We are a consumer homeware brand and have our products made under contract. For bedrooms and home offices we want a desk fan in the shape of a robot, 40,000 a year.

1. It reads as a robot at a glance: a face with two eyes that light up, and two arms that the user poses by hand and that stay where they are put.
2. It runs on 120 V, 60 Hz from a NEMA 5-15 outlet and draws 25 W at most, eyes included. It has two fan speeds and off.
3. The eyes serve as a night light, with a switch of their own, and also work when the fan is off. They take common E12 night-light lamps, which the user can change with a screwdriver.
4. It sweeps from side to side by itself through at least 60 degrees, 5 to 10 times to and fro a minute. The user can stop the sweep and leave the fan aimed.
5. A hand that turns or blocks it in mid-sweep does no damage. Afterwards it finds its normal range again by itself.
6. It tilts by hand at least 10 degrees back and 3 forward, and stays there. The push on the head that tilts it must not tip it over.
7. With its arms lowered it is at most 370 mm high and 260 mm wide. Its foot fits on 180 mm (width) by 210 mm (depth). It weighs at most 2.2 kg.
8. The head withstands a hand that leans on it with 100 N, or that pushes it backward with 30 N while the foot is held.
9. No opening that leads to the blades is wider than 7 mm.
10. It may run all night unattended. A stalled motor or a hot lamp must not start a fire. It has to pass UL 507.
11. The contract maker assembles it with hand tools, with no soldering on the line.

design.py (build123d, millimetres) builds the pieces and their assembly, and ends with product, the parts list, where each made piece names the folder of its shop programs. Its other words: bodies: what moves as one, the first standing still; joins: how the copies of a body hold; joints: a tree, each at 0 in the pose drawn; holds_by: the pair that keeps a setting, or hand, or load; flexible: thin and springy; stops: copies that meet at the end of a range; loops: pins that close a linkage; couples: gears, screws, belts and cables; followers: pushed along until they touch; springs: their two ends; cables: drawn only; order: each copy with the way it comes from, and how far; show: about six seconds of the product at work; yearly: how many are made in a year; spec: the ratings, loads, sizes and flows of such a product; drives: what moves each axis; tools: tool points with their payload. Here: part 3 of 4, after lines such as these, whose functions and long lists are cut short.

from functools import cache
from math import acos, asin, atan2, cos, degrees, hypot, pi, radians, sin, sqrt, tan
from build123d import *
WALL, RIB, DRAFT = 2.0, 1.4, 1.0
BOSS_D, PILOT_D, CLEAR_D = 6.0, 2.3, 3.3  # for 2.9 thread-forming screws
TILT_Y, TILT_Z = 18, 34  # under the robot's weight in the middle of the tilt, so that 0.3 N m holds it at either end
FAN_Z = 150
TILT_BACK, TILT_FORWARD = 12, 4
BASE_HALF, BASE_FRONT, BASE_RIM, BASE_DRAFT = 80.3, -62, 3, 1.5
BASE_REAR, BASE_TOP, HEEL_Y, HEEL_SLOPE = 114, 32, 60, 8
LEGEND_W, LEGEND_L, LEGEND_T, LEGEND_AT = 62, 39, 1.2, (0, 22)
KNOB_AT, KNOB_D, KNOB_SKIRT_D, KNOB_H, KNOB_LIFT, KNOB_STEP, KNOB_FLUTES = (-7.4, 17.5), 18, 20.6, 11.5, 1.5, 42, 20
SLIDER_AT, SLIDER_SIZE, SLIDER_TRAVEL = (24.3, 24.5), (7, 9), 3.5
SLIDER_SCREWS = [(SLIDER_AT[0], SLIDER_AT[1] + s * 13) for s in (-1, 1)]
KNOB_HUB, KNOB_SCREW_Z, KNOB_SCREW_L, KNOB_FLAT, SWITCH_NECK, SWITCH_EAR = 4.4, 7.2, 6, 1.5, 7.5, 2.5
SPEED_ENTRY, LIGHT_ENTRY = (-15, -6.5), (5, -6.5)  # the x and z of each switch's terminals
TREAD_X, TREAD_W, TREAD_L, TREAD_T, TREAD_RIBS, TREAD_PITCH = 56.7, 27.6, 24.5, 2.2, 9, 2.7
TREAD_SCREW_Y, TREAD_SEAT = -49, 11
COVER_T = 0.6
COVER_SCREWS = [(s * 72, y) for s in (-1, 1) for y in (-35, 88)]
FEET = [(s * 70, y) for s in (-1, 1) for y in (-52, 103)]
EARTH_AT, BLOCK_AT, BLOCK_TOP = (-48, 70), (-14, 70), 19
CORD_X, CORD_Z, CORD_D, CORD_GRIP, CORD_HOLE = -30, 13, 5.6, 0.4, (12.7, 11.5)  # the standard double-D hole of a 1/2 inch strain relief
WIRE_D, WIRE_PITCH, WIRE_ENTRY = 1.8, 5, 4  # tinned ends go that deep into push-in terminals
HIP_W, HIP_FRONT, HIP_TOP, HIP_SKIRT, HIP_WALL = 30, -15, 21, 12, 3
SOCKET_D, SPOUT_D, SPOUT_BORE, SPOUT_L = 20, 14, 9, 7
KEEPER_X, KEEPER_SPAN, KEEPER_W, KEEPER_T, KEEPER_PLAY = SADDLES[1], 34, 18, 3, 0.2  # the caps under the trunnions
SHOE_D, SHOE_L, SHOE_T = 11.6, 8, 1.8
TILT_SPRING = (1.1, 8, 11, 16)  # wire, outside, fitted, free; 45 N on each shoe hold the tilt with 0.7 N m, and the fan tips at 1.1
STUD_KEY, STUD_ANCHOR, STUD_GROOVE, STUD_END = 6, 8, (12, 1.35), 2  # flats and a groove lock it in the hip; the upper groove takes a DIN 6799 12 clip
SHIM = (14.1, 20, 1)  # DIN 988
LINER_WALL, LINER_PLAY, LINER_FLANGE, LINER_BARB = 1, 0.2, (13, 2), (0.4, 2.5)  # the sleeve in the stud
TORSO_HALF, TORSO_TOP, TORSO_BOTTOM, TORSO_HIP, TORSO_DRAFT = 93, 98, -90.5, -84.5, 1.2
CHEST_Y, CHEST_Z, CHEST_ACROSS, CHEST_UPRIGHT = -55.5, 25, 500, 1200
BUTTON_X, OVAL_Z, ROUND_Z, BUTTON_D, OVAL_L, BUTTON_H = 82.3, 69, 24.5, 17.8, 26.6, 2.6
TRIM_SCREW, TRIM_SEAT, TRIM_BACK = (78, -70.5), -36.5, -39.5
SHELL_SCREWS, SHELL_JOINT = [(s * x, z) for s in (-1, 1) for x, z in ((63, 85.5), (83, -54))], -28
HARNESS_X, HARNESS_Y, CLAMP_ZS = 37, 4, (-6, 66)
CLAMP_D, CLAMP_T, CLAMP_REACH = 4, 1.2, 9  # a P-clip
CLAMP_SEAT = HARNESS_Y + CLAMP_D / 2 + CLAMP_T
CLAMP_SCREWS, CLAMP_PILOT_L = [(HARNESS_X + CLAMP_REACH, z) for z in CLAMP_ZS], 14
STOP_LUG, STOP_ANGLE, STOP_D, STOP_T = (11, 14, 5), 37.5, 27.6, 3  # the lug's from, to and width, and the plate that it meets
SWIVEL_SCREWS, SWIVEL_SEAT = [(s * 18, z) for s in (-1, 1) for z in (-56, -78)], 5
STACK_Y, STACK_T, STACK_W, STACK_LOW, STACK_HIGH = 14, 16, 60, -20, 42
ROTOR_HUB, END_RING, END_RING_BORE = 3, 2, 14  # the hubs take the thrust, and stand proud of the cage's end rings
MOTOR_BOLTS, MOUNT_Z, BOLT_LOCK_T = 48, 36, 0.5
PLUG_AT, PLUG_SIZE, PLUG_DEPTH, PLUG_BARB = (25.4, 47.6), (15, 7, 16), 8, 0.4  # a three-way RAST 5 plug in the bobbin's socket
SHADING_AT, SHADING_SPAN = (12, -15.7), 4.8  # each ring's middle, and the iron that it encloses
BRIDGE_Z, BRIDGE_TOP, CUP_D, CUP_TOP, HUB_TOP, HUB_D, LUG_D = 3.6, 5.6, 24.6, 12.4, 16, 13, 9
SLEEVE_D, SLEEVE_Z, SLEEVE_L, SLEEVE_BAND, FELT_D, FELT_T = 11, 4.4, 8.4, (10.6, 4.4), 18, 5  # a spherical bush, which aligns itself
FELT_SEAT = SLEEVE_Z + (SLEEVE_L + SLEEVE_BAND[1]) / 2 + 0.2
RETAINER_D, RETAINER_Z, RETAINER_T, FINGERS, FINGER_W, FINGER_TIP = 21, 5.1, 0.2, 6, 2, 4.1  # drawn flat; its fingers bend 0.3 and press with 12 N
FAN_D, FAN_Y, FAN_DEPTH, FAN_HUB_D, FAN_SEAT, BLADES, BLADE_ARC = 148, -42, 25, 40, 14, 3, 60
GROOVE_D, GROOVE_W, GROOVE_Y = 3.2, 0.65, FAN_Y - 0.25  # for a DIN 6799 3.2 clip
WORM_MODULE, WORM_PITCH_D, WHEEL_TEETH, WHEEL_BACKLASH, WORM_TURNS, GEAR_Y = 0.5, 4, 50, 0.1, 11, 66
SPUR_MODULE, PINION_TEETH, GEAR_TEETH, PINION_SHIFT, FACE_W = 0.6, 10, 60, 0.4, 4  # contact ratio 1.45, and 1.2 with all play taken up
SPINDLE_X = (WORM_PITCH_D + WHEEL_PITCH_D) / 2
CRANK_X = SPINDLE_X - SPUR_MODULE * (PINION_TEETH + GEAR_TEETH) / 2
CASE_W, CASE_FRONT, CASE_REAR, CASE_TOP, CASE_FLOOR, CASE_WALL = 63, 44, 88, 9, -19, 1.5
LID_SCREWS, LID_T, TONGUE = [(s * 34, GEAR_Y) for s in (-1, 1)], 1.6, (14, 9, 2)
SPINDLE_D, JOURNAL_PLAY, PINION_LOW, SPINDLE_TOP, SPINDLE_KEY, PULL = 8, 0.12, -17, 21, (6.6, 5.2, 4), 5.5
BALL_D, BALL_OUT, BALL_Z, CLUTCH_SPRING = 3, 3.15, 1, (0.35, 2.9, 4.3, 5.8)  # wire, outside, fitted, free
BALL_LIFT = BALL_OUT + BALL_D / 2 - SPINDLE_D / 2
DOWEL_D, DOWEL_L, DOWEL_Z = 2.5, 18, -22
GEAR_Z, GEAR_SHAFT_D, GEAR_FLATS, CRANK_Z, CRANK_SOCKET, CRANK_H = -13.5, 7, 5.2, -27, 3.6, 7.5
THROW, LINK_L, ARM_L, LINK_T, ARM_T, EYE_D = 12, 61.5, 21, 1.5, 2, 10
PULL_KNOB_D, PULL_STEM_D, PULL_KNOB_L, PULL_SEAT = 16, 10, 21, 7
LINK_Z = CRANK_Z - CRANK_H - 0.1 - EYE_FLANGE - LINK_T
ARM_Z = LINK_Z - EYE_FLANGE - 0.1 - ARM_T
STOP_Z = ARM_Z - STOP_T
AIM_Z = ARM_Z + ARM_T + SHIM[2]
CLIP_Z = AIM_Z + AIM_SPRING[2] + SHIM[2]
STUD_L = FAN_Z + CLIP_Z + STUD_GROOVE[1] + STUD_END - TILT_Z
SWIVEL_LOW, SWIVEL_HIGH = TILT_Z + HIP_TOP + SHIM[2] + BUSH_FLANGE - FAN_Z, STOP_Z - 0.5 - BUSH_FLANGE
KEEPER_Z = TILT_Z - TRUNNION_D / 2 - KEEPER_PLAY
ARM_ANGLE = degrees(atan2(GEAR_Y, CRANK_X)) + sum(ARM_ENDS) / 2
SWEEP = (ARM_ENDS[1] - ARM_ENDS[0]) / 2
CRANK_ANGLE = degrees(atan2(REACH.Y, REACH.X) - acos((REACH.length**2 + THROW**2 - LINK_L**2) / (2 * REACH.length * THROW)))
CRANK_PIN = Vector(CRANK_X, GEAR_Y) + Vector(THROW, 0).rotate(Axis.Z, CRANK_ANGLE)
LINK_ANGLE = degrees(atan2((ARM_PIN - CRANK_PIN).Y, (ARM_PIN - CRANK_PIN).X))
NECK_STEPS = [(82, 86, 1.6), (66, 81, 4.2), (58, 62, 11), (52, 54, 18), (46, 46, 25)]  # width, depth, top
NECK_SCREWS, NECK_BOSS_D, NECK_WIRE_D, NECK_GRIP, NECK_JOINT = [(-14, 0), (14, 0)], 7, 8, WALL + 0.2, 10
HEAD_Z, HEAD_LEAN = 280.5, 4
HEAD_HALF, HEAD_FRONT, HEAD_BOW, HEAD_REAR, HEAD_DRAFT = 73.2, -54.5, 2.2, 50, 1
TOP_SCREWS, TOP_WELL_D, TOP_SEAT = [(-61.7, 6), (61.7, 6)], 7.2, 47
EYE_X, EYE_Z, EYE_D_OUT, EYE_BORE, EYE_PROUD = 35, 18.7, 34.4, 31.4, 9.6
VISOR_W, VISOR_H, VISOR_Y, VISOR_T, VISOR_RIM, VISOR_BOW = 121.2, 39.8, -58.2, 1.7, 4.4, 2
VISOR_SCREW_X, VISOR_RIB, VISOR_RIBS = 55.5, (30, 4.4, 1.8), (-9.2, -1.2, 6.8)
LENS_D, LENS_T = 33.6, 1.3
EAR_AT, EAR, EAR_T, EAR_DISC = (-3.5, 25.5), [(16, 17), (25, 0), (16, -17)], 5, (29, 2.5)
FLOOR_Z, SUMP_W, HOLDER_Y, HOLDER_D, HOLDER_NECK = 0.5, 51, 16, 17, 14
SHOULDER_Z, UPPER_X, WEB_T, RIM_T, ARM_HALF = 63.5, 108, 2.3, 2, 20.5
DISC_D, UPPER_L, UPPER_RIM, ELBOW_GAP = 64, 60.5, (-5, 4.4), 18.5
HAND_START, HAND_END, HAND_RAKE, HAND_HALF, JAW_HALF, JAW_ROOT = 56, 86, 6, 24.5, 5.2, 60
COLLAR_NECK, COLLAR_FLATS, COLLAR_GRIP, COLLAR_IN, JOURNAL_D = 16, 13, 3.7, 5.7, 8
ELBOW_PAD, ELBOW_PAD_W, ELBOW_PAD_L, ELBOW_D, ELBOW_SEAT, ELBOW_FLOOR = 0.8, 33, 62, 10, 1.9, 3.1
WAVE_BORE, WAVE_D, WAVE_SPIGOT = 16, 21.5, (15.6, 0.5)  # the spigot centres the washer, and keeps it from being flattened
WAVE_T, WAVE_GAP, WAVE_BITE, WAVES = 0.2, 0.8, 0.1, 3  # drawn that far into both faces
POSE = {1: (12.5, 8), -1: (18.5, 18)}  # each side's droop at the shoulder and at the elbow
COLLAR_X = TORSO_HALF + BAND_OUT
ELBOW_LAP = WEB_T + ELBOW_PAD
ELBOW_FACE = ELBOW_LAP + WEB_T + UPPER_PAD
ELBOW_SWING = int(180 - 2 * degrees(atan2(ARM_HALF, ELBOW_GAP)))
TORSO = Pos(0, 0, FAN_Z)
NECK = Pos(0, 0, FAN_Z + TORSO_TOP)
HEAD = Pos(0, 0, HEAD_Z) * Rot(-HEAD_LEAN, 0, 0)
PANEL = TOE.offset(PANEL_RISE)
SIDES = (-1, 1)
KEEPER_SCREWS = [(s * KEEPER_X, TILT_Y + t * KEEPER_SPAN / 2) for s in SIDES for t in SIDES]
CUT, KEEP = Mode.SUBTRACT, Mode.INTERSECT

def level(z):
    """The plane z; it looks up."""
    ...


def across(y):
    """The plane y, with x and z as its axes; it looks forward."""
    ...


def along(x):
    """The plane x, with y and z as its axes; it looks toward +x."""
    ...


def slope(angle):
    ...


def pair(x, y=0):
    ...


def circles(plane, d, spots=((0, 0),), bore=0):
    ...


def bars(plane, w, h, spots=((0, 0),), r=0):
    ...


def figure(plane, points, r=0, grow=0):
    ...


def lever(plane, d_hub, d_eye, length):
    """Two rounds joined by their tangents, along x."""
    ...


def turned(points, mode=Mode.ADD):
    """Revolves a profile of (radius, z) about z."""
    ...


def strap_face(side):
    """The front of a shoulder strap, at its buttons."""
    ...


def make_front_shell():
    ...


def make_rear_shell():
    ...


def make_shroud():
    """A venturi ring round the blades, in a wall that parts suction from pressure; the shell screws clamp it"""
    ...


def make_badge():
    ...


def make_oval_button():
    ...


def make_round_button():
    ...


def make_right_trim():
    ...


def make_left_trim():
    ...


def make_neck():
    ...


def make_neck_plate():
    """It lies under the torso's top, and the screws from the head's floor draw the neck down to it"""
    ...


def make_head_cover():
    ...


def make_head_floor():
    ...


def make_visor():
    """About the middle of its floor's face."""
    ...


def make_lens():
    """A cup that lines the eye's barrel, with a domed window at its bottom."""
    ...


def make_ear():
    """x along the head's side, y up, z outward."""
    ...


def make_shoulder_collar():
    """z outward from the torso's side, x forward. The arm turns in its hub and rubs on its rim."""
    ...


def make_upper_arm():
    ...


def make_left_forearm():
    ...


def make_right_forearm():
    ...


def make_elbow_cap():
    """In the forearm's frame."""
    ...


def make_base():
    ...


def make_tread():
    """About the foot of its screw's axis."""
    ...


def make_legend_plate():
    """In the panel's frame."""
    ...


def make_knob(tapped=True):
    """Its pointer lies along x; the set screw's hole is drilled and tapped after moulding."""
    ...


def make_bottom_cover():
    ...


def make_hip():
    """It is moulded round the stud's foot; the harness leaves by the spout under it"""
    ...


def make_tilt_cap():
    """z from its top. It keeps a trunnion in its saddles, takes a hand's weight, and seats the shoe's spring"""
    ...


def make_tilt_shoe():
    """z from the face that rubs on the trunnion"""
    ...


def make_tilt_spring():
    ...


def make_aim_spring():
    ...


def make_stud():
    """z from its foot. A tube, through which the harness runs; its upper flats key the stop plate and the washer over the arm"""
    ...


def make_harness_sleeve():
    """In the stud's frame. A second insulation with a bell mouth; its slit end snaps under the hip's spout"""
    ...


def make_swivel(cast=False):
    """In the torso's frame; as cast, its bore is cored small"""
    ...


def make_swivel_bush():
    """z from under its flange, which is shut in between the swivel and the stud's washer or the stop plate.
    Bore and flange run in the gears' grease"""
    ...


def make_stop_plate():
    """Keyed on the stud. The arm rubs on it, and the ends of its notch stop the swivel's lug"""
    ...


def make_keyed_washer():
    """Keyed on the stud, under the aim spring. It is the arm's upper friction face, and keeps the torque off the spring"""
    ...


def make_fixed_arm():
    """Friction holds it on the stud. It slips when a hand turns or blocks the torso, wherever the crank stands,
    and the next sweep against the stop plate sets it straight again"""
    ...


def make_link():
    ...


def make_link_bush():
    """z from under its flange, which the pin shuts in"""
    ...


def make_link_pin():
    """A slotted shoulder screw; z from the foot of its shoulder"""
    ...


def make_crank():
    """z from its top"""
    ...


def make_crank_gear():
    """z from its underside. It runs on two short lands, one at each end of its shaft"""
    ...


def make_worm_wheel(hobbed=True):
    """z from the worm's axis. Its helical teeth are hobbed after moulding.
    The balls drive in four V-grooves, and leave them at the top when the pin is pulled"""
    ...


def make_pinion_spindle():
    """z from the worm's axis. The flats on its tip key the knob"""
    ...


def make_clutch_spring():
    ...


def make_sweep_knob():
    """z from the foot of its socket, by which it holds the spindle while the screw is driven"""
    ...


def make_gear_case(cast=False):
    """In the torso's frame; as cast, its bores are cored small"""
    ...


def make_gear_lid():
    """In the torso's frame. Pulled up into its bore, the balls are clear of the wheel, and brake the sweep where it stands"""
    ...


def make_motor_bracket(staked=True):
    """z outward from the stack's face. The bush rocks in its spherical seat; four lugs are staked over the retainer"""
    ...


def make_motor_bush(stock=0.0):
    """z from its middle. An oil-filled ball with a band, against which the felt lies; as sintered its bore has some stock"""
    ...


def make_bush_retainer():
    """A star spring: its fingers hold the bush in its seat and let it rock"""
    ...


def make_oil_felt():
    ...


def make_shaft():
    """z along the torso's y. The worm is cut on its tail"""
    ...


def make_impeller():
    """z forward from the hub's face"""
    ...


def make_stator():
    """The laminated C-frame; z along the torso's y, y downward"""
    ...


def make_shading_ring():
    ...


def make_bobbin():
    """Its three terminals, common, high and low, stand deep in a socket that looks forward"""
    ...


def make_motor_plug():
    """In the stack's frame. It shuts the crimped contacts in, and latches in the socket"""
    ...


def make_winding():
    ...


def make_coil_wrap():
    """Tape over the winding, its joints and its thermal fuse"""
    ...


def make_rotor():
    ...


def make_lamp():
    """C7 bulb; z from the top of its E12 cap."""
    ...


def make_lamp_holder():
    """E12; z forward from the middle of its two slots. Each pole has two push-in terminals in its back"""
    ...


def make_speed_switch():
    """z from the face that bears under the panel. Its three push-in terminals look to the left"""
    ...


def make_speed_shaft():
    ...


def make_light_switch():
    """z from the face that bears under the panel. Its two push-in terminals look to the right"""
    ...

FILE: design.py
def make_light_slider():
    with BuildPart() as slider:
        extrude(bars(level(-4), *SLIDER_SIZE), 4 + WALL + LEGEND_T + 4)
        fillet(slider.edges().group_by(Axis.Z)[-1], 0.7)
        extrude(bars(level(WALL + LEGEND_T + 4), SLIDER_SIZE[0], 0.6), -0.4, mode=CUT)
    return slider.part


def make_terminal_block():
    with BuildPart() as block:  # two ways; z down from its foot
        extrude(bars(level(0), 18, 16), -4)
        extrude(bars(level(0), 6, 16, pair(6)), -11)
        extrude(circles(level(0), 3.1), -4, mode=CUT)
    return block.part


def make_strain_relief():
    """z outward from the wall's outer face. It is drawn shut, and that far into the cord which it grips"""
    (d, flats), bore, neck = CORD_HOLE, (CORD_D - CORD_GRIP) / 2, -WALL - 0.1
    with BuildPart() as relief:
        turned([(bore, -7), (d / 2 - 1.2, -7), (d / 2 + 0.5, neck - 0.8), (d / 2 + 0.5, neck), (d / 2 - 0.05, neck), (d / 2 - 0.05, 0), (bore, 0)])
        extrude(bars(level(0), 2 * d, flats - 0.1), -7, mode=KEEP)
        turned([(bore, 0), (7.5, 0), (7.5, 2), (5, 4), (bore + 1, 4), (bore, 2.5)])
    return relief.part


def make_ring_terminal():
    with BuildPart() as terminal:
        extrude(lever(level(0), 7, 4, 7), 0.8)
        extrude(circles(along(6), 4, [(0, 2)]), 8)
        extrude(circles(level(0), 3.2), 1, mode=CUT)
    return terminal.part


def make_plug():
    """NEMA 5-15P: blades 6.35 x 1.5 at 12.7; it lies on z = 0 and its cord leaves toward -x"""
    with BuildPart() as plug:
        loft([bars(along(0), 12, 11, [(0, 5.5)], 4), bars(along(14), 24, 22, [(0, 11)], 5), bars(along(32), 24, 22, [(0, 11)], 5)], ruled=True)
        extrude(bars(along(32), 1.5, 6.35, pair(6.35, 6)), 16)
        extrude(circles(along(32), 4.8, [(0, 17.9)]), 20)
    return plug.part


def ball(d):
    with BuildPart() as part:
        Sphere(d / 2)
    return part.part


def washer(bore, outside, thickness):
    """A plain ring; toothed washers are drawn without their teeth"""
    with BuildPart() as part:
        extrude(circles(level(0), outside, bore=bore), thickness)
    return part.part


def wave_washer():
    """About the middle of its gap."""
    rise = (WAVE_GAP - WAVE_T) / 2 + WAVE_BITE
    rims = [Edge.make_spline([Vector(d / 2, 0, rise * cos(radians(WAVES * a)) - WAVE_T / 2).rotate(Axis.Z, a) for a in range(0, 360, 15)], periodic=True) for d in (WAVE_BORE, WAVE_D)]
    with BuildPart() as part:
        add(Solid.extrude(Face.make_surface_from_curves(*rims), (0, 0, WAVE_T)))
    return part.part


def make_harness_clamp():
    """About the harness"""
    r = CLAMP_D / 2 + CLAMP_T
    with BuildPart() as clamp:
        extrude(circles(level(0), 2 * r), 4, both=True)
        extrude(bars(level(0), CLAMP_REACH + 4, 2 * CLAMP_T, [(CLAMP_REACH / 2 + 2, r - CLAMP_T)]), 4, both=True)
        extrude(circles(level(0), CLAMP_D), 4, both=True, mode=CUT)
        extrude(circles(across(r), CLEAR_D, [(CLAMP_REACH, 0)]), 2 * CLAMP_T, mode=CUT)
    return clamp.part


def grooved_pin(d, length):
    """The burrs of its three grooves are drawn as a taper over half its length"""
    r = d / 2
    with BuildPart() as part:
        turned([(0, 0), (r + 0.04, 0), (r, length / 2), (r, length - d / 10), (r - d / 10, length), (0, length)])
    return part.part


def nut(d, flats, height):
    with BuildPart() as part:
        with BuildSketch():
            RegularPolygon(flats / 2, 6, major_radius=False)
            Circle(d / 2, mode=CUT)
        extrude(amount=height)
    return part.part


def lock_nut(d, flats, height, collar):
    with BuildPart() as part:
        add(nut(d, flats, height))
        turned([(d / 2, height), (0.47 * flats, height), (0.4 * flats, height + collar), (d / 2, height + collar)])
    return part.part


def set_screw(d, length):
    """Its point looks to -z."""
    with BuildPart() as screw:
        turned([(0, -length), (0.38 * d, -length), (d / 2, 0.12 * d - length), (d / 2, 0), (0, 0)])
        with BuildSketch():
            RegularPolygon(d / 4, 6, major_radius=False)
        extrude(amount=-0.7 * d, mode=CUT)
    return screw.part


def cross_recess(top, d):
    for size in ((0.95 * d, 0.24 * d), (0.24 * d, 0.95 * d)):
        extrude(bars(level(top), *size), -0.45 * d, mode=CUT)


def pan_screw(d, length, head, height, point=0.8):
    """Its shank points to -z; point is the length of its tip, in diameters."""
    tip = d / 10 if point > 0.5 else 0.39 * d
    with BuildPart() as screw:
        turned([(0, -length), (tip, -length), (d / 2, point * d - length), (d / 2, 0), (head / 2, 0), (head / 2, 0.5 * height), (0.32 * head, height), (0, height)])
        cross_recess(height, d)
    return screw.part


def tapping_screw(d, length):
    return pan_screw(d, length, round(1.9 * d, 1), 0.83 * d)


def countersunk_screw(d, length):
    with BuildPart() as screw:
        turned([(0, -length), (0.4 * d, -length), (d / 2, 0.1 * d - length), (d / 2, -0.62 * d), (1.12 * d, 0), (0, 0)])
        cross_recess(0, d)
    return screw.part


def e_clip(groove, outside, thickness):
    with BuildPart() as clip:
        extrude(circles(level(0), outside, bore=groove), thickness)
        extrude(figure(level(0), [(0, -0.42 * groove), (outside, -0.7 * groove), (outside, 0.7 * groove), (0, 0.42 * groove)]), thickness, mode=CUT)
    return clip.part


def foot(d, height):
    with BuildPart() as part:
        turned([(0, 0), (d / 2, 0), (0.42 * d, -height), (0, -height)])
    return part.part


# ---------------------------------------------------------------- assembly

UP, DOWN, FORE, AFT, RIGHT, LEFT = (0, 0, 1), (0, 0, -1), (0, -1, 0), (0, 1, 0), (1, 0, 0), (-1, 0, 0)


def facing(point, way, x=None):
    """A place at that point whose z looks that way."""
    return Plane(point, x_dir=x or (AFT if abs(way[0]) > 0.9 else RIGHT), z_dir=way).location


def limb(side, x, y, z, droop):
    return facing((side * x, y, z), (side, 0, 0), Vector(FORE).rotate(Axis.X, droop))


def collar_place(side):
    return limb(side, COLLAR_X, 0, FAN_Z + SHOULDER_Z, 0)


def upper_place(side):
    return limb(side, UPPER_X, 0, FAN_Z + SHOULDER_Z, POSE[side][0])


def fore_place(side):
    elbow = (upper_place(side) * Pos(UPPER_L, 0, 0)).position
    return limb(side, UPPER_X - ELBOW_LAP, elbow.Y, elbow.Z, sum(POSE[side]))


def button_place(side, z):
    return TORSO * facing(strap_face(side).origin + Vector(0, 0, z), FORE, (side, 0, 0))


def ear_place(side):
    return HEAD * facing((side * (HEAD_HALF - EAR_AT[1] * slope(HEAD_DRAFT)), *EAR_AT), (side, 0, 0), (0, side, 0))


def on_axis(y, way=AFT):
    return TORSO * facing((0, y, 0), way)


FLIP = Rot(180, 0, 0)
STACK = on_axis(STACK_Y)
BRACKETS = [on_axis(STACK_Y, FORE), on_axis(STACK_Y + STACK_T)]
SPINDLE = TORSO * Pos(SPINDLE_X, GEAR_Y, 0)
CRANK = TORSO * Pos(CRANK_X, GEAR_Y, 0) * Rot(0, 0, CRANK_ANGLE)
LINK = TORSO * Pos(CRANK_PIN.X, CRANK_PIN.Y, LINK_Z) * Rot(0, 0, LINK_ANGLE)
FIXED_ARM = TORSO * Pos(0, 0, ARM_Z) * Rot(0, 0, ARM_ANGLE)
SPEED_SWITCH = PANEL.location * Pos(*KNOB_AT, -WALL)
LIGHT_SWITCH = PANEL.location * Pos(*SLIDER_AT, -WALL)
KNOB_OFF = Rot(0, 0, KNOB_STEP - 90)
KNOB = SPEED_SWITCH * Pos(0, 0, WALL + KNOB_LIFT) * KNOB_OFF
STUD = Pos(0, 0, TILT_Z)
KEEPERS = [Pos(s * KEEPER_X, TILT_Y, KEEPER_Z) for s in SIDES]
RELIEF = Pos(CORD_X, BASE_REAR - (CORD_Z - BASE_RIM) * slope(BASE_DRAFT), CORD_Z) * Rot(BASE_DRAFT - 90, 0, 0)

HOLDERS = [HEAD * facing((s * EYE_X, HOLDER_Y, EYE_Z), FORE) for s in SIDES]
EARTH = Pos(*EARTH_AT, BASE_RIM)
PLUG = Pos(25, 176, 0) * Rot(0, 0, 180)

if __name__ == "__main__":
    collar, upper_arm, elbow_cap = make_shoulder_collar(), make_upper_arm(), make_elbow_cap()
    oval_button, round_button, ear, lens, tread = make_oval_button(), make_round_button(), make_ear(), make_lens(), make_tread()
    bracket, motor_bush, felt, swivel_bush = make_motor_bracket(), make_motor_bush(), make_oil_felt(), make_swivel_bush()
    tilt_cap, tilt_shoe, tilt_spring, retainer, harness_clamp = make_tilt_cap(), make_tilt_shoe(), make_tilt_spring(), make_bush_retainer(), make_harness_clamp()
    link_pin, link_bush, lamp, holder = make_link_pin(), make_link_bush(), make_lamp(), make_lamp_holder()
    screw, long_screw, neck_screw = tapping_screw(2.9, 9.5), tapping_screw(2.9, 13), tapping_screw(2.9, 25)
    shoulder_screw, small_screw, mount_screw = tapping_screw(3.5, 13), tapping_screw(2.2, 6.5), tapping_screw(3.5, 25)
    motor_bolt, switch_screw = pan_screw(4, 35, 8, 3.1, 0.12), countersunk_screw(2.5, 5)
    stud_washer, pin_nut = washer(*SHIM), lock_nut(4, 7, 3.2, 1.8)
    wave, shoulder_washer, bolt_lock = wave_washer(), washer(3.7, 22, 1), washer(4.3, 8, BOLT_LOCK_T)
    end_washer, clutch_ball, rubber_foot = washer(5.3, 10, 1), ball(BALL_D), foot(12, BASE_RIM)

    assembly = Compound(children=[
        Pos(0, 0, 0) * make_base(),  # Base-1
        *[Pos(s * TREAD_X, TREAD_SCREW_Y, 0) * tread for s in SIDES],  # Tread
        *[facing((s * TREAD_X, TREAD_SCREW_Y, TREAD_SEAT - WALL), DOWN) * screw for s in SIDES],  # Tread screw
        PANEL.location * make_legend_plate(),  # Legend plate-1
        SPEED_SWITCH * make_speed_switch(),  # Speed switch-1
        SPEED_SWITCH * KNOB_OFF * make_speed_shaft(),  # Speed switch shaft-1
        SPEED_SWITCH * Pos(0, 0, WALL + LEGEND_T) * nut(8, 13, 4),  # Switch nut-1
        KNOB * make_knob(),  # Knob-1
        KNOB * facing((-KNOB_FLAT - KNOB_SCREW_L, 0, KNOB_SCREW_Z), LEFT) * set_screw(3, KNOB_SCREW_L),  # Knob screw-1
        LIGHT_SWITCH * make_light_switch(),  # Light switch-1
        LIGHT_SWITCH * Pos(0, -SLIDER_TRAVEL / 2, 0) * make_light_slider(),  # Light switch slider-1
        *[PANEL.location * Pos(*spot, -0.05) * switch_screw for spot in SLIDER_SCREWS],  # Switch screw
        Pos(*BLOCK_AT, BLOCK_TOP) * make_terminal_block(),  # Terminal block-1
        facing((*BLOCK_AT, BLOCK_TOP - 4), DOWN) * long_screw,  # Block screw-1
        RELIEF * make_strain_relief(),  # Strain relief-1
        PLUG * make_plug(),  # Plug-1
        Pos(0, 0, BASE_RIM) * make_bottom_cover(),  # Bottom cover-1
        *[facing((*spot, BASE_RIM), DOWN) * screw for spot in COVER_SCREWS],  # Cover screw
        *[Pos(*spot, BASE_RIM) * rubber_foot for spot in FEET],  # Foot
        EARTH * FLIP * pan_screw(3, 6, 5.6, 2.4, 0.12),  # Earth screw-1
        EARTH * Pos(0, 0, COVER_T) * Rot(0, 0, 90) * make_ring_terminal(),  # Earth terminal-1
        EARTH * Pos(0, 0, COVER_T + 0.8) * washer(3.2, 6, 0.4),  # Earth washer-1
        EARTH * Pos(0, 0, COVER_T + 1.2) * nut(3, 5.5, 2.4),  # Earth nut-1
        *[place * tilt_cap for place in KEEPERS],  # Tilt cap
        *[place * Pos(0, 0, KEEPER_PLAY) * tilt_shoe for place in KEEPERS],  # Tilt shoe
        *[place * Pos(0, 0, KEEPER_PLAY - SHOE_T - TILT_SPRING[2]) * tilt_spring for place in KEEPERS],  # Tilt spring
        *[facing((*spot, KEEPER_Z - KEEPER_T), DOWN) * long_screw for spot in KEEPER_SCREWS],  # Spring screw
        STUD * make_hip(),  # Hip-1
        STUD * make_stud(),  # Stud-1
        STUD * make_harness_sleeve(),  # Harness sleeve-1
        *[Pos(0, 0, z) * stud_washer for z in (TILT_Z + HIP_TOP, FAN_Z + CLIP_Z - SHIM[2])],  # Stud washer
        TORSO * Pos(0, 0, STOP_Z) * make_stop_plate(),  # Stop plate-1
        TORSO * Pos(0, 0, AIM_Z - SHIM[2]) * make_keyed_washer(),  # Keyed washer-1
        TORSO * Pos(0, 0, AIM_Z) * make_aim_spring(),  # Aim spring-1
        TORSO * Pos(0, 0, CLIP_Z) * e_clip(STUD_GROOVE[0], 23, 1.3),  # Stud clip-1
        FIXED_ARM * make_fixed_arm(),  # Fixed arm-1
        LINK * make_link(),  # Link-1
        *[LINK * place * link_bush for place in (Pos(0, 0, LINK_T), Pos(LINK_L, 0, 0) * FLIP)],  # Link bush
        CRANK * Pos(THROW, 0, CRANK_Z - CRANK_H) * FLIP * link_pin,  # Link pin-1
        FIXED_ARM * Pos(ARM_L, 0, ARM_T) * link_pin,  # Link pin-2
        CRANK * Pos(THROW, 0, CRANK_Z - CRANK_H + 2.5) * Rot(0, 0, 30) * pin_nut,  # Link nut-1
        FIXED_ARM * Pos(ARM_L, 0, 0) * FLIP * pin_nut,  # Link nut-2
        TORSO * make_swivel(),  # Swivel-1
        *[TORSO * facing((0, 0, z), way) * swivel_bush for z, way in ((SWIVEL_LOW, DOWN), (SWIVEL_HIGH, UP))],  # Swivel bush
        *[TORSO * facing((x, SWIVEL_SEAT + WALL, z), AFT) * screw for x, z in SWIVEL_SCREWS],  # Swivel screw
        STACK * make_stator(),  # Stator-1
        STACK * make_bobbin(),  # Coil bobbin-1
        STACK * make_winding(),  # Coil winding-1
        STACK * make_coil_wrap(),  # Coil wrap-1
        STACK * make_motor_plug(),  # Motor plug-1
        *[STACK * Pos(s * SHADING_AT[0], -s * SHADING_AT[1], 0) * make_shading_ring() for s in SIDES],  # Shading ring
        STACK * make_rotor(),  # Rotor-1
        on_axis(0) * make_shaft(),  # Shaft-1
        *[place * Pos(0, 0, ROTOR_HUB + 0.1) * end_washer for place in BRACKETS],  # Thrust washer
        *[place * bracket for place in BRACKETS],  # Motor bracket
        *[place * Pos(0, 0, SLEEVE_Z + SLEEVE_L / 2) * motor_bush for place in BRACKETS],  # Motor bush
        *[place * Pos(0, 0, RETAINER_Z) * retainer for place in BRACKETS],  # Bush retainer
        *[place * Pos(0, 0, FELT_SEAT - FELT_T) * felt for place in BRACKETS],  # Oil felt
        *[BRACKETS[0] * Pos(s * MOTOR_BOLTS / 2, 0, BRIDGE_TOP) * bolt_lock for s in SIDES],  # Motor lock washer
        *[BRACKETS[0] * Pos(s * MOTOR_BOLTS / 2, 0, BRIDGE_TOP + BOLT_LOCK_T) * motor_bolt for s in SIDES],  # Motor bolt
        *[BRACKETS[0] * Pos(s * MOTOR_BOLTS / 2, MOUNT_Z, 0) * mount_screw for s in SIDES],  # Mount screw
        on_axis(FAN_Y, FORE) * make_impeller(),  # Impeller-1
        on_axis(GROOVE_Y - 0.02, FORE) * e_clip(GROOVE_D, 7, 0.6),  # Impeller clip-1
        TORSO * make_gear_case(),  # Gear case-1
        TORSO * make_gear_lid(),  # Gear lid-1
        *[TORSO * Pos(*spot, CASE_TOP + LID_T) * screw for spot in LID_SCREWS],  # Lid screw
        SPINDLE * Pos(0, 0, DOWEL_Z) * grooved_pin(DOWEL_D, DOWEL_L),  # Spindle dowel-1
        SPINDLE * make_worm_wheel(),  # Worm wheel-1
        SPINDLE * make_pinion_spindle(),  # Pinion spindle-1
        *[SPINDLE * Pos(s * BALL_OUT, 0, BALL_Z) * clutch_ball for s in SIDES],  # Clutch ball
        SPINDLE * facing((-CLUTCH_SPRING[2] / 2, 0, BALL_Z), RIGHT) * make_clutch_spring(),  # Clutch spring-1
        SPINDLE * Pos(0, 0, SPINDLE_TOP - SPINDLE_KEY[2]) * make_sweep_knob(),  # Sweep knob-1
        SPINDLE * Pos(0, 0, SPINDLE_TOP - SPINDLE_KEY[2] + PULL_SEAT) * long_screw,  # Sweep knob screw-1
        CRANK * Pos(0, 0, GEAR_Z) * make_crank_gear(),  # Crank gear-1
        CRANK * Pos(0, 0, CRANK_Z) * make_crank(),  # Crank-1
        CRANK * Pos(0, 0, CRANK_Z - CRANK_SOCKET - 1.4) * FLIP * screw,  # Crank screw-1
        TORSO * make_rear_shell(),  # Rear shell-1
        *[TORSO * Pos(HARNESS_X, HARNESS_Y, z) * harness_clamp for z in CLAMP_ZS],  # Harness clamp
        *[TORSO * facing((x, CLAMP_SEAT - 2 * CLAMP_T, z), FORE) * screw for x, z in CLAMP_SCREWS],  # Clamp screw
        TORSO * make_shroud(),  # Shroud-1
        TORSO * make_front_shell(),  # Front shell-1
        *[TORSO * facing((x, SHELL_JOINT + WALL, z), AFT) * long_screw for x, z in SHELL_SCREWS],  # Shell screw
        on_axis(CHEST_Y, FORE) * make_badge(),  # Badge-1
        *[button_place(s, OVAL_Z) * oval_button for s in SIDES],  # Oval button
        *[button_place(s, ROUND_Z) * round_button for s in SIDES],  # Round button
        TORSO * make_left_trim(),  # Left trim-1
        TORSO * make_right_trim(),  # Right trim-1
        *[TORSO * facing((x, TRIM_SEAT + WALL, z), AFT) * screw for x, z in pair(*TRIM_SCREW)],  # Trim screw
        NECK * make_neck(),  # Neck-1
        NECK * Pos(0, 0, -NECK_GRIP) * make_neck_plate(),  # Neck plate-1
        HEAD * make_head_floor(),  # Head floor-1
        *[NECK * Pos(*spot, NECK_STEPS[-1][2] + WALL) * neck_screw for spot in NECK_SCREWS],  # Neck screw
        *[place * holder for place in HOLDERS],  # Lamp holder
        *[place * Pos(0, 0, 14) * lamp for place in HOLDERS],  # Lamp
        HEAD * make_head_cover(),  # Head cover-1
        *[HEAD * Pos(*spot, TOP_SEAT) * screw for spot in TOP_SCREWS],  # Head screw
        *[HEAD * facing((s * EYE_X, VISOR_Y + VISOR_T + LENS_T, EYE_Z), FORE) * lens for s in SIDES],  # Lens
        HEAD * Pos(0, VISOR_Y, EYE_Z) * make_visor(),  # Visor-1
        *[HEAD * facing((s * VISOR_SCREW_X, VISOR_Y, EYE_Z), FORE) * small_screw for s in SIDES],  # Visor screw
        *[ear_place(s) * ear for s in SIDES],  # Ear
        *[collar_place(s) * collar for s in SIDES],  # Shoulder collar
        *[upper_place(s) * upper_arm for s in SIDES],  # Upper arm
        *[collar_place(s) * Pos(0, 0, -COLLAR_IN - WAVE_GAP / 2) * wave for s in SIDES],  # Shoulder wave washer
        *[collar_place(s) * Pos(0, 0, -COLLAR_IN - WAVE_GAP) * FLIP * shoulder_washer for s in SIDES],  # Shoulder washer
        *[collar_place(s) * Pos(0, 0, -COLLAR_IN - WAVE_GAP - 1) * FLIP * shoulder_screw for s in SIDES],  # Shoulder screw
        fore_place(-1) * make_left_forearm(),  # Left forearm-1
        fore_place(1) * make_right_forearm(),  # Right forearm-1
        *[fore_place(s) * Pos(0, 0, ELBOW_FACE + WAVE_GAP / 2) * wave for s in SIDES],  # Elbow wave washer
        *[fore_place(s) * elbow_cap for s in SIDES],  # Elbow cap
        *[fore_place(s) * Pos(0, 0, ELBOW_SEAT) * FLIP * small_screw for s in SIDES],  # Elbow screw
    ])

# ---------------------------------------------------------------- product

WHITE, GREY, DARK = "#e6e2dc plastic", "#74766f plastic", "#4b4b44 plastic"
MOTOR = "frameless shaded-pole motor, C-frame stator 60 x 62 x 16 and cage rotor, 120 V AC 60 Hz 17 W, two speeds, taped coil of 2000 turns tapped at 1480, with 115 C thermal fuse and a keyed socket"
ROTARY = "rotary switch off-high-low with detents and push-in terminals, 125 V 3 A"
SLIDE = "slide switch on-off with detent and push-in terminals, 125 V 3 A"
HANDS = {"left": (-1, 1), "right": (1, 2)}  # as seen from the front: side and copy


def made(name, material, finish, **more):
    return {name: {"folder": name.lower().replace(" ", "_"), "material": material, "finish": finish, **more}}


def at(place, x=0, y=0, z=0):
    return list((place * Pos(x, y, z)).position)


def copies(name, count=2):
    return [f"{name}-{k + 1}" for k in range(count)]


def thread(d, pitch, start, end, male=False):
    return {"male": male, "d": d, "pitch": pitch, "from": start, "to": end}


def put(what, way=None, travel=30, **more):
    return {"put": [what] if isinstance(what, str) else what, **({"from": list(way), "travel": travel} if way else {}), **more}


def lead(d, colour, *stops):
    """A wire through stops of (body, point, direction)."""
    return {"d": d, "finish": f"{colour} plastic", "through": [[body, list(point), list(way)] for body, point, way in stops]}


def arm_steps(name, side, k):
    out, inward = (side, 0, 0), (-side, 0, 0)
    return {"group": f"{name} arm", "steps": [
        put(f"Upper arm-{k}"), put(f"{name.title()} forearm-1", inward), put(f"Elbow wave washer-{k}", out), put(f"Elbow cap-{k}", out), put(f"Elbow screw-{k}", inward),
        put(f"Shoulder collar-{k}", inward), put(f"Shoulder wave washer-{k}", inward), put(f"Shoulder washer-{k}", inward), put(f"Shoulder screw-{k}", inward)]}


HEAD_UP, HEAD_FORE, PANEL_UP = Plane(HEAD).z_dir, -Plane(HEAD).y_dir, tuple(PANEL.z_dir)

# Supply: one rail, 120 V 60 Hz from the plug and its 2.5 A fuse, 0.3 A. There is no board and no sensor.
#   Motor, 17 W: live > terminal block > rotary switch > high or low wire > the coil's taps > thermal fuse > neutral.
#   Lamps, 2 x 4 W in parallel: live > terminal block > slide switch > lamp wire > both holders' centre contacts; both screw shells > neutral.
#   Earth goes to a screw of its own on the steel bottom cover, by the longest core, so that it goes taut last and the cover can be laid aside.
#   In the pivot stud the sleeve is a second insulation, 1 mm thick at least.
#   The switches and the plug stop the fan.
#   The harness comes with the motor's plug on it; its other ends are tinned, pass the sleeve and the neck, and go into push-in or screw terminals.
CORE_D = 2
SPEED_TABS = [at(SPEED_SWITCH, SPEED_ENTRY[0] + WIRE_ENTRY, k * WIRE_PITCH, SPEED_ENTRY[1]) for k in (-1, 0, 1)]  # common, high, low
LIGHT_TABS = [at(LIGHT_SWITCH, LIGHT_ENTRY[0] - WIRE_ENTRY, k * WIRE_PITCH, LIGHT_ENTRY[1]) for k in (0, 1)]
LIVE_X, NEUTRAL_X, BLOCK_Z, BLOCK_IN, BLOCK_OUT = BLOCK_AT[0] - 6, BLOCK_AT[0] + 6, BLOCK_TOP - 7, BLOCK_AT[1] + 8, BLOCK_AT[1] - 8
JACKET_END = BASE_REAR - 12
CORD_WAY = [(-52, 134, LEFT), (-100, 112, (-0.7, -0.7, 0)), (-150, 70, (-0.9, -0.4, 0)), (-272, 31, (-0.96, -0.28, 0)), (-300, 44, AFT), (-274, 57, (1, 0, 0)),
            (-156, 76, (0.9, 0.4, 0)), (-104, 117, (0.7, 0.7, 0)), (-50, 143, RIGHT), (52, 138, RIGHT), (72, 157, AFT)]


def riser(across_bundle, along_bundle):
    """Up through the stud, where the sweep only twists the wire, and on through the lower clamp."""
    dx, dy, mouth = across_bundle * WIRE_D / 2, along_bundle * WIRE_D / 2, TILT_Z + STUD_L + LINER_FLANGE[1]
    return [("hip", (dx, dy, TILT_Z - SPOUT_L - LINER_BARB[1]), UP), ("hip", (dx, dy, mouth - 2), UP),
            ("torso", (9, dy, mouth + 6 - dx), RIGHT), ("torso", (26, 2 + dy, mouth + 2 - dx), RIGHT),
            *[("torso", (HARNESS_X + 0.8 * dx, HARNESS_Y + dy, FAN_Z + CLAMP_ZS[0] + z), UP) for z in (-4, 4)]]


def from_switch(end, side, loop):
    """Straight out of a push-in terminal, and round to the back in a loop of that radius."""
    x, y, z = end
    return [("base", end, (side, 0, 0)), ("base", (x + side * (WIRE_ENTRY + 1), y, z), (side, 0, 0)), ("base", (x + side * (WIRE_ENTRY + 1 + loop), y + loop, z - 1), AFT)]


def backward(stops):
    return [(body, point, tuple(-Vector(way))) for body, point, way in reversed(stops)]


def into_plug(k, lift=0.0):
    """From below, or from above if lift is positive, into the motor's plug: common, high or low."""
    x, back, z = PLUG_AT[0] + (k - 1) * WIRE_PITCH, STACK_Y + PLUG_DEPTH - PLUG_SIZE[2], FAN_Z + PLUG_AT[1] + lift
    return [("torso", (x, back - 7, z + (7 if lift > 0 else -7)), DOWN if lift > 0 else UP), ("torso", (x, back, z), AFT), ("torso", (x, back + WIRE_ENTRY, z), AFT)]


def in_head(x, y, z, way):
    return ("torso", at(HEAD, x, y, z), tuple(Vector(at(HEAD, *way)) - HEAD.position))


def up_the_neck(dx):
    """Through the upper clamp to the head."""
    return [*[("torso", (HARNESS_X + dx, HARNESS_Y, FAN_Z + CLAMP_ZS[1] + z), UP) for z in (-4, 4)], ("torso", (20, 2, FAN_Z + 80 + dx), LEFT),
            ("torso", (-dx, 0, FAN_Z + TORSO_TOP - 8), UP), ("torso", (-dx, 0, HEAD_Z - 4), UP)]


def into_holder(side, pole, level_):
    """From behind into one of a lamp holder's four terminals; pole -1 is the centre contact, and 1 the screw shell."""
    x, z = side * EYE_X + 4 * pole, EYE_Z + 2 * level_
    return [in_head(x, HOLDER_Y + 17, z, FORE), in_head(x, HOLDER_Y + 16 - WIRE_ENTRY, z, FORE)]


LOOP_Y = HOLDER_Y + 24
cables = [
    lead(CORD_D, "black", ("base", (CORD_X, JACKET_END, CORD_Z), AFT), ("base", (CORD_X, BASE_REAR + 5, CORD_Z), AFT),
         *[("base", (x, y + 4 * (y > 130), CORD_D / 2 + 4 * (k == 0)), way) for k, (x, y, way) in enumerate(CORD_WAY)], ("base", at(PLUG, z=5.5), LEFT)),
    lead(CORE_D, "black", ("base", (CORD_X, JACKET_END, CORD_Z), FORE), ("base", (LIVE_X, BLOCK_IN, BLOCK_Z), FORE)),
    lead(CORE_D, "white", ("base", (CORD_X + 1.5, JACKET_END, CORD_Z), FORE), ("base", (NEUTRAL_X, BLOCK_IN, BLOCK_Z), FORE)),
    lead(CORE_D, "green", ("base", (CORD_X - 1.5, JACKET_END, CORD_Z), FORE), ("base", (-34, 80, 14), FORE), ("base", (-48, 48, 16), LEFT), ("base", (-62, 70, 14), AFT),
         ("base", (-56, 98, 9), RIGHT), ("base", at(EARTH, 0, 14, COVER_T + 2), FORE)),
    lead(WIRE_D, "black", ("base", (LIVE_X - 1, BLOCK_OUT, BLOCK_Z), FORE), ("base", (-42, 30, 10), FORE), *backward(from_switch(SPEED_TABS[0], -1, 16))),
    lead(WIRE_D, "black", ("base", (LIVE_X + 1, BLOCK_OUT, BLOCK_Z), FORE), ("base", (10, 44, 7), RIGHT), ("base", (42, 20, 10), FORE), *backward(from_switch(LIGHT_TABS[0], 1, 12))),
    lead(WIRE_D, "red", *from_switch(SPEED_TABS[1], -1, 11), ("base", (-12, -4, 11), (1, 0.3, 0)), *riser(-1, -1), *into_plug(1)),
    lead(WIRE_D, "blue", *from_switch(SPEED_TABS[2], -1, 7), ("base", (-5, -12, 12), (0.5, 1, 0)), *riser(1, -1), *into_plug(2)),
    lead(WIRE_D, "white", ("base", (NEUTRAL_X, BLOCK_OUT, BLOCK_Z), FORE), ("base", (-2, 13, 13), FORE), *riser(-1, 1), *into_plug(0, -WIRE_D / 2)),
    lead(WIRE_D, "yellow", *from_switch(LIGHT_TABS[1], 1, 7), ("base", (13, -1, 13), (-1, 0.2, 0)), *riser(1, 1), *up_the_neck(WIRE_D / 2),
         in_head(6, 16, 9, (0.3, 1, 0.2)), in_head(EYE_X - 13, LOOP_Y, EYE_Z - 4, RIGHT), *into_holder(1, -1, -1)),
    lead(WIRE_D, "white", *backward(into_plug(0, WIRE_D / 2)), *up_the_neck(-WIRE_D / 2),
         in_head(-6, 16, 8, (-0.3, 1, 0.2)), in_head(-EYE_X + 13, LOOP_Y, EYE_Z - 4, LEFT), *into_holder(-1, 1, -1)),
    lead(WIRE_D, "yellow", *backward(into_holder(1, -1, 1)), *[in_head(s * (EYE_X - 7) - 4, LOOP_Y, EYE_Z + 1, LEFT) for s in (1, -1)], *into_holder(-1, -1, 1)),
    lead(WIRE_D, "white", *backward(into_holder(-1, 1, 1)), *[in_head(s * (EYE_X - 10) + 4, LOOP_Y + 3, EYE_Z + 4, RIGHT) for s in SIDES], *into_holder(1, 1, 1)),
]

product = {
    "name": "Robo the Fan desk fan",
    "yearly": 40000,
    "pieces": {
        **made("Base", "ABS V0", WHITE), **made("Tread", "ABS", DARK), **made("Legend plate", "ABS", "#dcd2c8 plastic"), **made("Knob", "ABS", "#1d2420 plastic"),
        **made("Bottom cover", "galvanised steel DX51D", "zinc steel"), **made("Tilt spring", "spring steel", "steel"),
        **made("Tilt cap", "PA6-GF30", "black plastic"), **made("Tilt shoe", "acetal (POM)", "white plastic"), **made("Hip", "PA6-GF30 V0", WHITE),
        **made("Stud", "mild steel S235", "zinc steel"), **made("Harness sleeve", "PA6 V0", "white plastic"), **made("Stop plate", "steel DC01", "zinc steel"), **made("Aim spring", "spring steel", "steel"),
        **made("Keyed washer", "steel DC01", "zinc steel"), **made("Fixed arm", "steel DC01", "zinc steel"), **made("Link", "steel DC01", "zinc steel"), **made("Link pin", "cold-heading steel C10C", "zinc steel"),
        **made("Swivel", "zinc", "zinc"), **made("Swivel bush", "acetal (POM)", "white plastic"), **made("Link bush", "acetal (POM)", "white plastic"),
        **made("Shaft", "steel C45", "steel"), **made("Motor bracket", "zinc", "zinc", set=True), **made("Motor bush", "sintered bronze", "bronze"), **made("Oil felt", "felt", "#c9b98f felt"),
        **made("Bush retainer", "stainless spring steel 301", "stainless steel", flexible=True), **made("Impeller", "ABS V0", "#b9b2a6 plastic"), **made("Shroud", "ABS V0", WHITE),
        **made("Gear case", "zinc", "zinc"), **made("Gear lid", "PA6-GF30 V0", "black plastic"), **made("Worm wheel", "acetal (POM)", "white plastic"),
        **made("Pinion spindle", "PA6", "#d9cfae plastic"), **made("Clutch spring", "spring steel", "steel"), **made("Sweep knob", "ABS", GREY),
        **made("Crank gear", "acetal (POM)", "white plastic"), **made("Crank", "PA6-GF30", "black plastic"),
        **made("Rear shell", "ABS V0", WHITE), **made("Front shell", "ABS V0", WHITE), **made("Badge", "ABS", "#8d9391 plastic"),
        **made("Oval button", "ABS", GREY), **made("Round button", "ABS", GREY), **made("Left trim", "ABS", GREY), **made("Right trim", "ABS", GREY),
        **made("Neck", "ABS V0", GREY), **made("Neck plate", "ABS V0", WHITE), **made("Head floor", "PC V0", WHITE), **made("Head cover", "PC V0", "#f0ecea plastic"),
        **made("Lens", "PC V0", "#ff2d4e plastic"), **made("Visor", "ABS V0", "#5f625e plastic"), **made("Ear", "ABS", GREY),
        **made("Shoulder collar", "ABS", "black plastic"), **made("Upper arm", "ABS", WHITE), **made("Left forearm", "ABS", WHITE), **made("Right forearm", "ABS", WHITE), **made("Elbow cap", "ABS", GREY),
        "Stator": {"bought": MOTOR, "material": "electrical steel M400-50A", "finish": "#6d7076 steel", "grams": 290},
        "Coil bobbin": {"bought": MOTOR, "material": "PA6-GF30 V0", "finish": "#e4dcb8 plastic", "grams": 6},
        "Coil winding": {"bought": MOTOR, "material": "copper", "finish": "copper", "grams": 85},
        "Coil wrap": {"bought": MOTOR, "material": "PET", "finish": "#e8dfa0 plastic", "grams": 1.5},
        "Motor plug": {"bought": "keyed plug RAST 5, 3 ways, 250 V 6 A, with latch", "material": "PA6 V0", "finish": "white plastic", "grams": 3},
        "Shading ring": {"bought": MOTOR, "material": "copper", "finish": "copper", "grams": 1.4},
        "Rotor": {"bought": MOTOR, "material": "electrical steel M400-50A", "finish": "steel", "grams": 86},
        "Lamp": {"bought": "C7 lamp E12 120 V 4 W", "material": "glass", "finish": "clear", "grams": 5, "threads": [thread(12, 2.54, [0, 0, 0], [0, 0, -12], True)]},
        "Lamp holder": {"bought": "lamp holder E12 125 V 75 W, slide-in, with push-in terminals", "material": "bakelite", "finish": "black plastic", "grams": 8, "threads": [thread(12, 2.54, [0, 0, 14], [0, 0, -1])]},
        "Speed switch": {"bought": ROTARY, "finish": "black plastic", "grams": 11, "threads": [thread(8, 0.75, [0, 0, 0], [0, 0, SWITCH_NECK], True)]},
        "Speed switch shaft": {"bought": ROTARY, "finish": "white plastic", "grams": 1},
        "Light switch": {"bought": SLIDE, "finish": "black plastic", "grams": 5, "threads": [thread(2.5, 0.45, [0, y - SLIDER_AT[1], 0], [0, y - SLIDER_AT[1], -SWITCH_EAR]) for _, y in SLIDER_SCREWS]},
        "Light switch slider": {"bought": SLIDE, "finish": "#b8a48c plastic", "grams": 1},
        "Terminal block": {"bought": "terminal block, 2 ways, 300 V 10 A", "material": "PA6 V0", "finish": "white plastic", "grams": 5},
        "Strain relief": {"bought": "snap-in strain relief grommet and cord clamp for a 12.7 x 11.5 double-D hole and a 5.6 cord, 156 N", "material": "PA6", "finish": "black plastic", "grams": 1},
        "Plug": {"bought": "fused plug NEMA 5-15P, 125 V, 2.5 A fuse, moulded on its cord", "material": "PVC", "finish": "black plastic", "grams": 28},
        "Earth terminal": {"bought": "crimp ring terminal M3", "material": "copper", "finish": "tin", "grams": 0.6},
        **{name: {"bought": "TAPPING 2.9x9.5"} for name in ("Tread screw", "Cover screw", "Swivel screw", "Lid screw", "Crank screw", "Clamp screw", "Trim screw", "Head screw")},
        "Visor screw": {"bought": "TAPPING 2.2x6.5", "finish": "#77726c steel"}, "Elbow screw": {"bought": "TAPPING 2.2x6.5", "finish": "blackened steel"},
        **{name: {"bought": "TAPPING 2.9x13"} for name in ("Shell screw", "Block screw", "Spring screw", "Sweep knob screw")},
        "Neck screw": {"bought": "TAPPING 2.9x25"}, "Shoulder screw": {"bought": "TAPPING 3.5x13"}, "Mount screw": {"bought": "TAPPING 3.5x25"},
        "Motor bolt": {"bought": "ISO7045 M4x35"}, "Earth screw": {"bought": "ISO7045 M3x6"}, "Switch screw": {"bought": "ISO10642 M2.5x5"}, "Knob screw": {"bought": "ISO4026 M3x6"},
        "Earth nut": {"bought": "ISO4032 M3"}, "Link nut": {"bought": "ISO10511 M4"}, "Switch nut": {"bought": "ISO4035 M8x0.75"}, "Stud clip": {"bought": "DIN6799 12"},
        "Stud washer": {"bought": "shim washer DIN 988 14 x 20 x 1", "material": "spring steel", "finish": "steel"}, "Thrust washer": {"bought": "NYLON M5"},
        **{name: {"bought": "wave washer 16 x 21.5 x 0.2, 1.35 free, 17 N at 0.8", "material": "spring steel", "finish": "blackened steel", "flexible": True} for name in ("Shoulder wave washer", "Elbow wave washer")},
        **{name: {"bought": f"toothed lock washer {size}", "material": "spring steel", "finish": "zinc steel"}
           for name, size in (("Earth washer", "DIN 6798 A 3.2"), ("Motor lock washer", "DIN 6798 A 4.3"))},
        "Harness clamp": {"bought": "nylon P-clip cable clamp 4", "material": "PA6", "finish": "white plastic"},
        "Shoulder washer": {"bought": "fender washer 3.7 x 22 x 1", "material": "steel DC01", "finish": "zinc steel"},
        "Spindle dowel": {"bought": "half-length taper grooved pin ISO 8745 2.5 x 18", "material": "free-cutting steel 11SMnPb30", "finish": "steel"},
        "Impeller clip": {"bought": "DIN6799 3.2"}, "Clutch ball": {"bought": "BALL 3"}, "Foot": {"bought": "FOOT 12x3"},
    },

    "bodies": {  # wave and thrust washers float between two bodies, and are listed with one
        "base": ["Base-1"],
        "knob": ["Knob-1", "Knob screw-1", "Speed switch shaft-1"],
        "slider": ["Light switch slider-1"],
        "hip": ["Hip-1", "Stud-1", "Harness sleeve-1", *copies("Stud washer"), "Stop plate-1", "Keyed washer-1", "Aim spring-1", "Stud clip-1"],
        "arm": ["Fixed arm-1", "Link pin-2", "Link nut-2"],
        "torso": ["Rear shell-1", "Front shell-1", *copies("Shell screw", 4), "Badge-1", *copies("Oval button"), *copies("Round button"), "Left trim-1", "Right trim-1", *copies("Trim screw"),
                  "Swivel-1", *copies("Swivel bush"), *copies("Swivel screw", 4), "Stator-1", "Coil bobbin-1", "Coil winding-1", "Coil wrap-1", "Motor plug-1", *copies("Shading ring"),
                  *copies("Motor bracket"), *copies("Motor bush"), *copies("Bush retainer"), *copies("Oil felt"), *copies("Motor lock washer"), *copies("Motor bolt"), *copies("Mount screw"),
                  *copies("Harness clamp"), *copies("Clamp screw"), "Shroud-1", "Gear case-1", "Gear lid-1", *copies("Lid screw"), "Spindle dowel-1", "Neck-1", "Neck plate-1", *copies("Neck screw"), "Head floor-1",
                  *copies("Lamp holder"), *copies("Lamp"), "Head cover-1", *copies("Head screw"), *copies("Lens"), "Visor-1", *copies("Visor screw"), *copies("Ear"), *copies("Shoulder collar")],
        "rotor": ["Shaft-1", "Rotor-1", *copies("Thrust washer"), "Impeller-1", "Impeller clip-1"],
        "wheel": ["Worm wheel-1"],
        "spindle": ["Pinion spindle-1", "Clutch spring-1", "Sweep knob-1", "Sweep knob screw-1"],
        "left ball": ["Clutch ball-1"],
        "right ball": ["Clutch ball-2"],
        "crank": ["Crank gear-1", "Crank-1", "Crank screw-1", "Link pin-1", "Link nut-1"],
        "link": ["Link-1", *copies("Link bush")],
        **{f"{name} upper arm": [f"{piece}-{k}" for piece in ("Upper arm", "Shoulder wave washer", "Shoulder washer", "Shoulder screw")] for name, (_, k) in HANDS.items()},
        **{f"{name} forearm": [f"{name.title()} forearm-1", *[f"{piece}-{k}" for piece in ("Elbow wave washer", "Elbow cap", "Elbow screw")]] for name, (_, k) in HANDS.items()},
    },
    "joins": [  # the pressed, staked and overmoulded ones come made from the suppliers
        *[[copy, "Bottom cover-1", "glue"] for copy in copies("Foot", 4)],
        *[[copy, "Swivel-1", "press"] for copy in copies("Swivel bush")], *[[copy, "Link-1", "press"] for copy in copies("Link bush")],
        ["Rotor-1", "Shaft-1", "press"], ["Spindle dowel-1", "Gear case-1", "press"],
        ["Stud-1", "Hip-1", "overmould"], ["Harness sleeve-1", "Hip-1", "snap"], ["Strain relief-1", "Base-1", "snap"], ["Motor plug-1", "Coil bobbin-1", "snap"],
        *[[bracket, retainer, "stake"] for bracket, retainer in zip(copies("Motor bracket"), copies("Bush retainer"))],
        *[[copy, "Front shell-1", "glue"] for copy in ["Badge-1", *copies("Oval button"), *copies("Round button")]],
        *[[copy, "Head cover-1", "glue"] for copy in copies("Ear")],
    ],
    "joints": [
        {"name": "tilt", "type": "hinge", "on": "base", "moves": "hip", "at": [0, TILT_Y, TILT_Z], "axis": RIGHT, "range": [-TILT_BACK, TILT_FORWARD], "holds_by": ["Tilt shoe-1", "Hip-1"]},
        {"name": "aim", "type": "hinge", "on": "hip", "moves": "arm", "at": at(FIXED_ARM, z=ARM_T / 2), "axis": UP, "range": [-STOP_ANGLE, STOP_ANGLE], "holds_by": ["Fixed arm-1", "Stop plate-1"]},
        # The torso turns on the stud; its sweep is counted from the arm, between the crank's dead points, 2 degrees short of the stops
        {"name": "sweep", "type": "hinge", "on": "arm", "moves": "torso", "at": at(TORSO, z=(SWIVEL_LOW + SWIVEL_HIGH) / 2), "axis": UP, "range": [-SWEEP, SWEEP]},
        {"name": "fan", "type": "hinge", "on": "torso", "moves": "rotor", "at": at(TORSO, y=STACK_Y + STACK_T / 2), "axis": AFT},
        {"name": "worm wheel", "type": "hinge", "on": "torso", "moves": "wheel", "at": at(SPINDLE), "axis": UP},
        # The spindle runs on its dowel and in the lid, and turns with the wheel only while the balls lie in their grooves
        {"name": "sweep pin", "type": "slide", "on": "wheel", "moves": "spindle", "at": at(SPINDLE), "axis": UP, "range": [0, PULL], "holds_by": ["Clutch ball-1", "Gear lid-1"]},
        *[{"name": f"{name} ball", "type": "slide", "on": "spindle", "moves": f"{name} ball", "at": at(SPINDLE, s * BALL_OUT, 0, BALL_Z), "axis": [s, 0, 0], "range": [-BALL_LIFT, 0.05]} for name, (s, _) in HANDS.items()],
        {"name": "crank", "type": "hinge", "on": "torso", "moves": "crank", "at": at(CRANK, z=CASE_FLOOR), "axis": UP},
        {"name": "link", "type": "hinge", "on": "crank", "moves": "link", "at": at(LINK, z=LINK_T / 2), "axis": UP},
        *[{"name": f"{name} shoulder", "type": "hinge", "on": "torso", "moves": f"{name} upper arm", "at": at(collar_place(s), z=4), "axis": RIGHT,
           "holds_by": [f"Shoulder wave washer-{k}", f"Shoulder collar-{k}"]} for name, (s, k) in HANDS.items()],
        *[{"name": f"{name} elbow", "type": "hinge", "on": f"{name} upper arm", "moves": f"{name} forearm", "at": at(upper_place(s), UPPER_L, 0, WEB_T / 2), "axis": RIGHT,
           "range": [-ELBOW_SWING - POSE[s][1], ELBOW_SWING - POSE[s][1]], "holds_by": [f"Elbow wave washer-{k}", f"Upper arm-{k}"]} for name, (s, k) in HANDS.items()],
        {"name": "speed", "type": "hinge", "on": "base", "moves": "knob", "at": at(SPEED_SWITCH), "axis": PANEL_UP, "range": [-2 * KNOB_STEP, 0], "holds_by": ["Speed switch shaft-1", "Speed switch-1"]},
        {"name": "light", "type": "slide", "on": "base", "moves": "slider", "at": at(LIGHT_SWITCH), "axis": tuple(PANEL.y_dir), "range": [0, SLIDER_TRAVEL], "holds_by": ["Light switch slider-1", "Light switch-1"]},
    ],
    "stops": [
        *[{"joint": "tilt", "at": end, "between": ["Hip-1", "Base-1"]} for end in (-TILT_BACK, TILT_FORWARD)],
        *[{"joint": "aim", "at": end * STOP_ANGLE, "between": ["Swivel-1", "Stop plate-1"]} for end in SIDES],
        {"joint": "sweep pin", "at": 0, "between": ["Pinion spindle-1", "Gear case-1"]}, {"joint": "sweep pin", "at": PULL, "between": ["Pinion spindle-1", "Worm wheel-1"]},
        *[{"joint": f"{name} elbow", "at": end * ELBOW_SWING - POSE[s][1], "between": [f"{name.title()} forearm-1", f"Upper arm-{k}"]} for name, (s, k) in HANDS.items() for end in SIDES],
        *[{"joint": "light", "at": end, "between": ["Light switch slider-1", "Light switch-1"]} for end in (0, SLIDER_TRAVEL)],
    ],
    "loops": [{"between": ["link", "arm"], "at": at(LINK, LINK_L, 0, LINK_T / 2), "axis": UP}],
    "couples": [
        {"follows": "worm wheel", "drive": "fan", "ratio": 1 / WHEEL_TEETH, "between": ["Worm wheel-1", "Shaft-1"]},
        {"follows": "crank", "drive": "worm wheel", "ratio": -PINION_TEETH / GEAR_TEETH, "between": ["Crank gear-1", "Pinion spindle-1"]},  # with the clutch in
    ],
    "followers": [{"joint": f"{name} ball", "between": [f"Clutch ball-{k}", "Worm wheel-1", "Gear lid-1"], "toward": 1} for name, (_, k) in HANDS.items()],
    "springs": [{"copy": "Clutch spring-1", "from": ["left ball", at(SPINDLE, -CLUTCH_SPRING[2] / 2, 0, BALL_Z)], "to": ["right ball", at(SPINDLE, CLUTCH_SPRING[2] / 2, 0, BALL_Z)]}],
    "drives": [{"joint": "fan", "by": ["Stator-1", "Rotor-1"], "rated": 0.010, "peak": 0.015, "speed": 2500 * 6, "brake": False}],
    "tools": [{"on": f"{name.title()} forearm-1", "at": at(fore_place(s), HAND_END), "payload_kg": 0} for name, (s, _) in HANDS.items()],  # the hands are ornaments
    "cables": cables,
    "order": [
        put("Base-1"), put(copies("Tread"), UP), put(copies("Tread screw"), DOWN),
        put(["Light switch-1", "Light switch slider-1"], -PANEL.z_dir), put(copies("Switch screw"), PANEL_UP), put("Legend plate-1", PANEL_UP),
        put(["Speed switch-1", "Speed switch shaft-1"], -PANEL.z_dir), put("Switch nut-1", PANEL_UP), put("Knob-1", PANEL_UP), put("Knob screw-1", -Plane(KNOB).x_dir, 10),
        put("Terminal block-1", DOWN), put("Block screw-1", DOWN),
        {"group": "pivot", "steps": [put("Stud-1"), put("Hip-1", DOWN)]}, put("@pivot", DOWN, 130),  # the hip is moulded round the stud
        *[step for k in (1, 2) for step in ({"group": f"brake {k}", "steps": [put(f"Tilt cap-{k}"), put(f"Tilt spring-{k}", UP), put(f"Tilt shoe-{k}", UP)]}, put(f"@brake {k}", DOWN, 40))],
        put(copies("Spring screw", 4), DOWN, 45),
        {"group": "swivel", "steps": [put("Swivel-1"), put("Swivel bush-1", DOWN), put("Swivel bush-2", UP)]},
        *[put(copy, UP, 80) for copy in ("Stud washer-1", "@swivel", "Stop plate-1", "Fixed arm-1", "Keyed washer-1", "Aim spring-1", "Stud washer-2")],  # bushes and arm are greased
        put("Stud clip-1", LEFT, 20), put("Harness sleeve-1", UP, 120),  # the harness is then fed down through it
        *[{"group": f"bearing {k}", "steps": [put(f"Motor bracket-{k}"), put(f"Oil felt-{k}", way), put(f"Motor bush-{k}", way), put(f"Bush retainer-{k}", way)]} for k, way in ((1, AFT), (2, FORE))],
        {"group": "armature", "steps": [put("Shaft-1"), put("Rotor-1", FORE, 80), put("Thrust washer-1", FORE, 60), put("Thrust washer-2", AFT, 50)]},
        {"group": "link", "steps": [put("Link-1"), put("Link bush-1", UP), put("Link bush-2", DOWN)]},
        {"group": "crank", "steps": [put("Crank-1"), put("Link nut-1", UP), put("@link", DOWN), put("Link pin-1", DOWN)]},
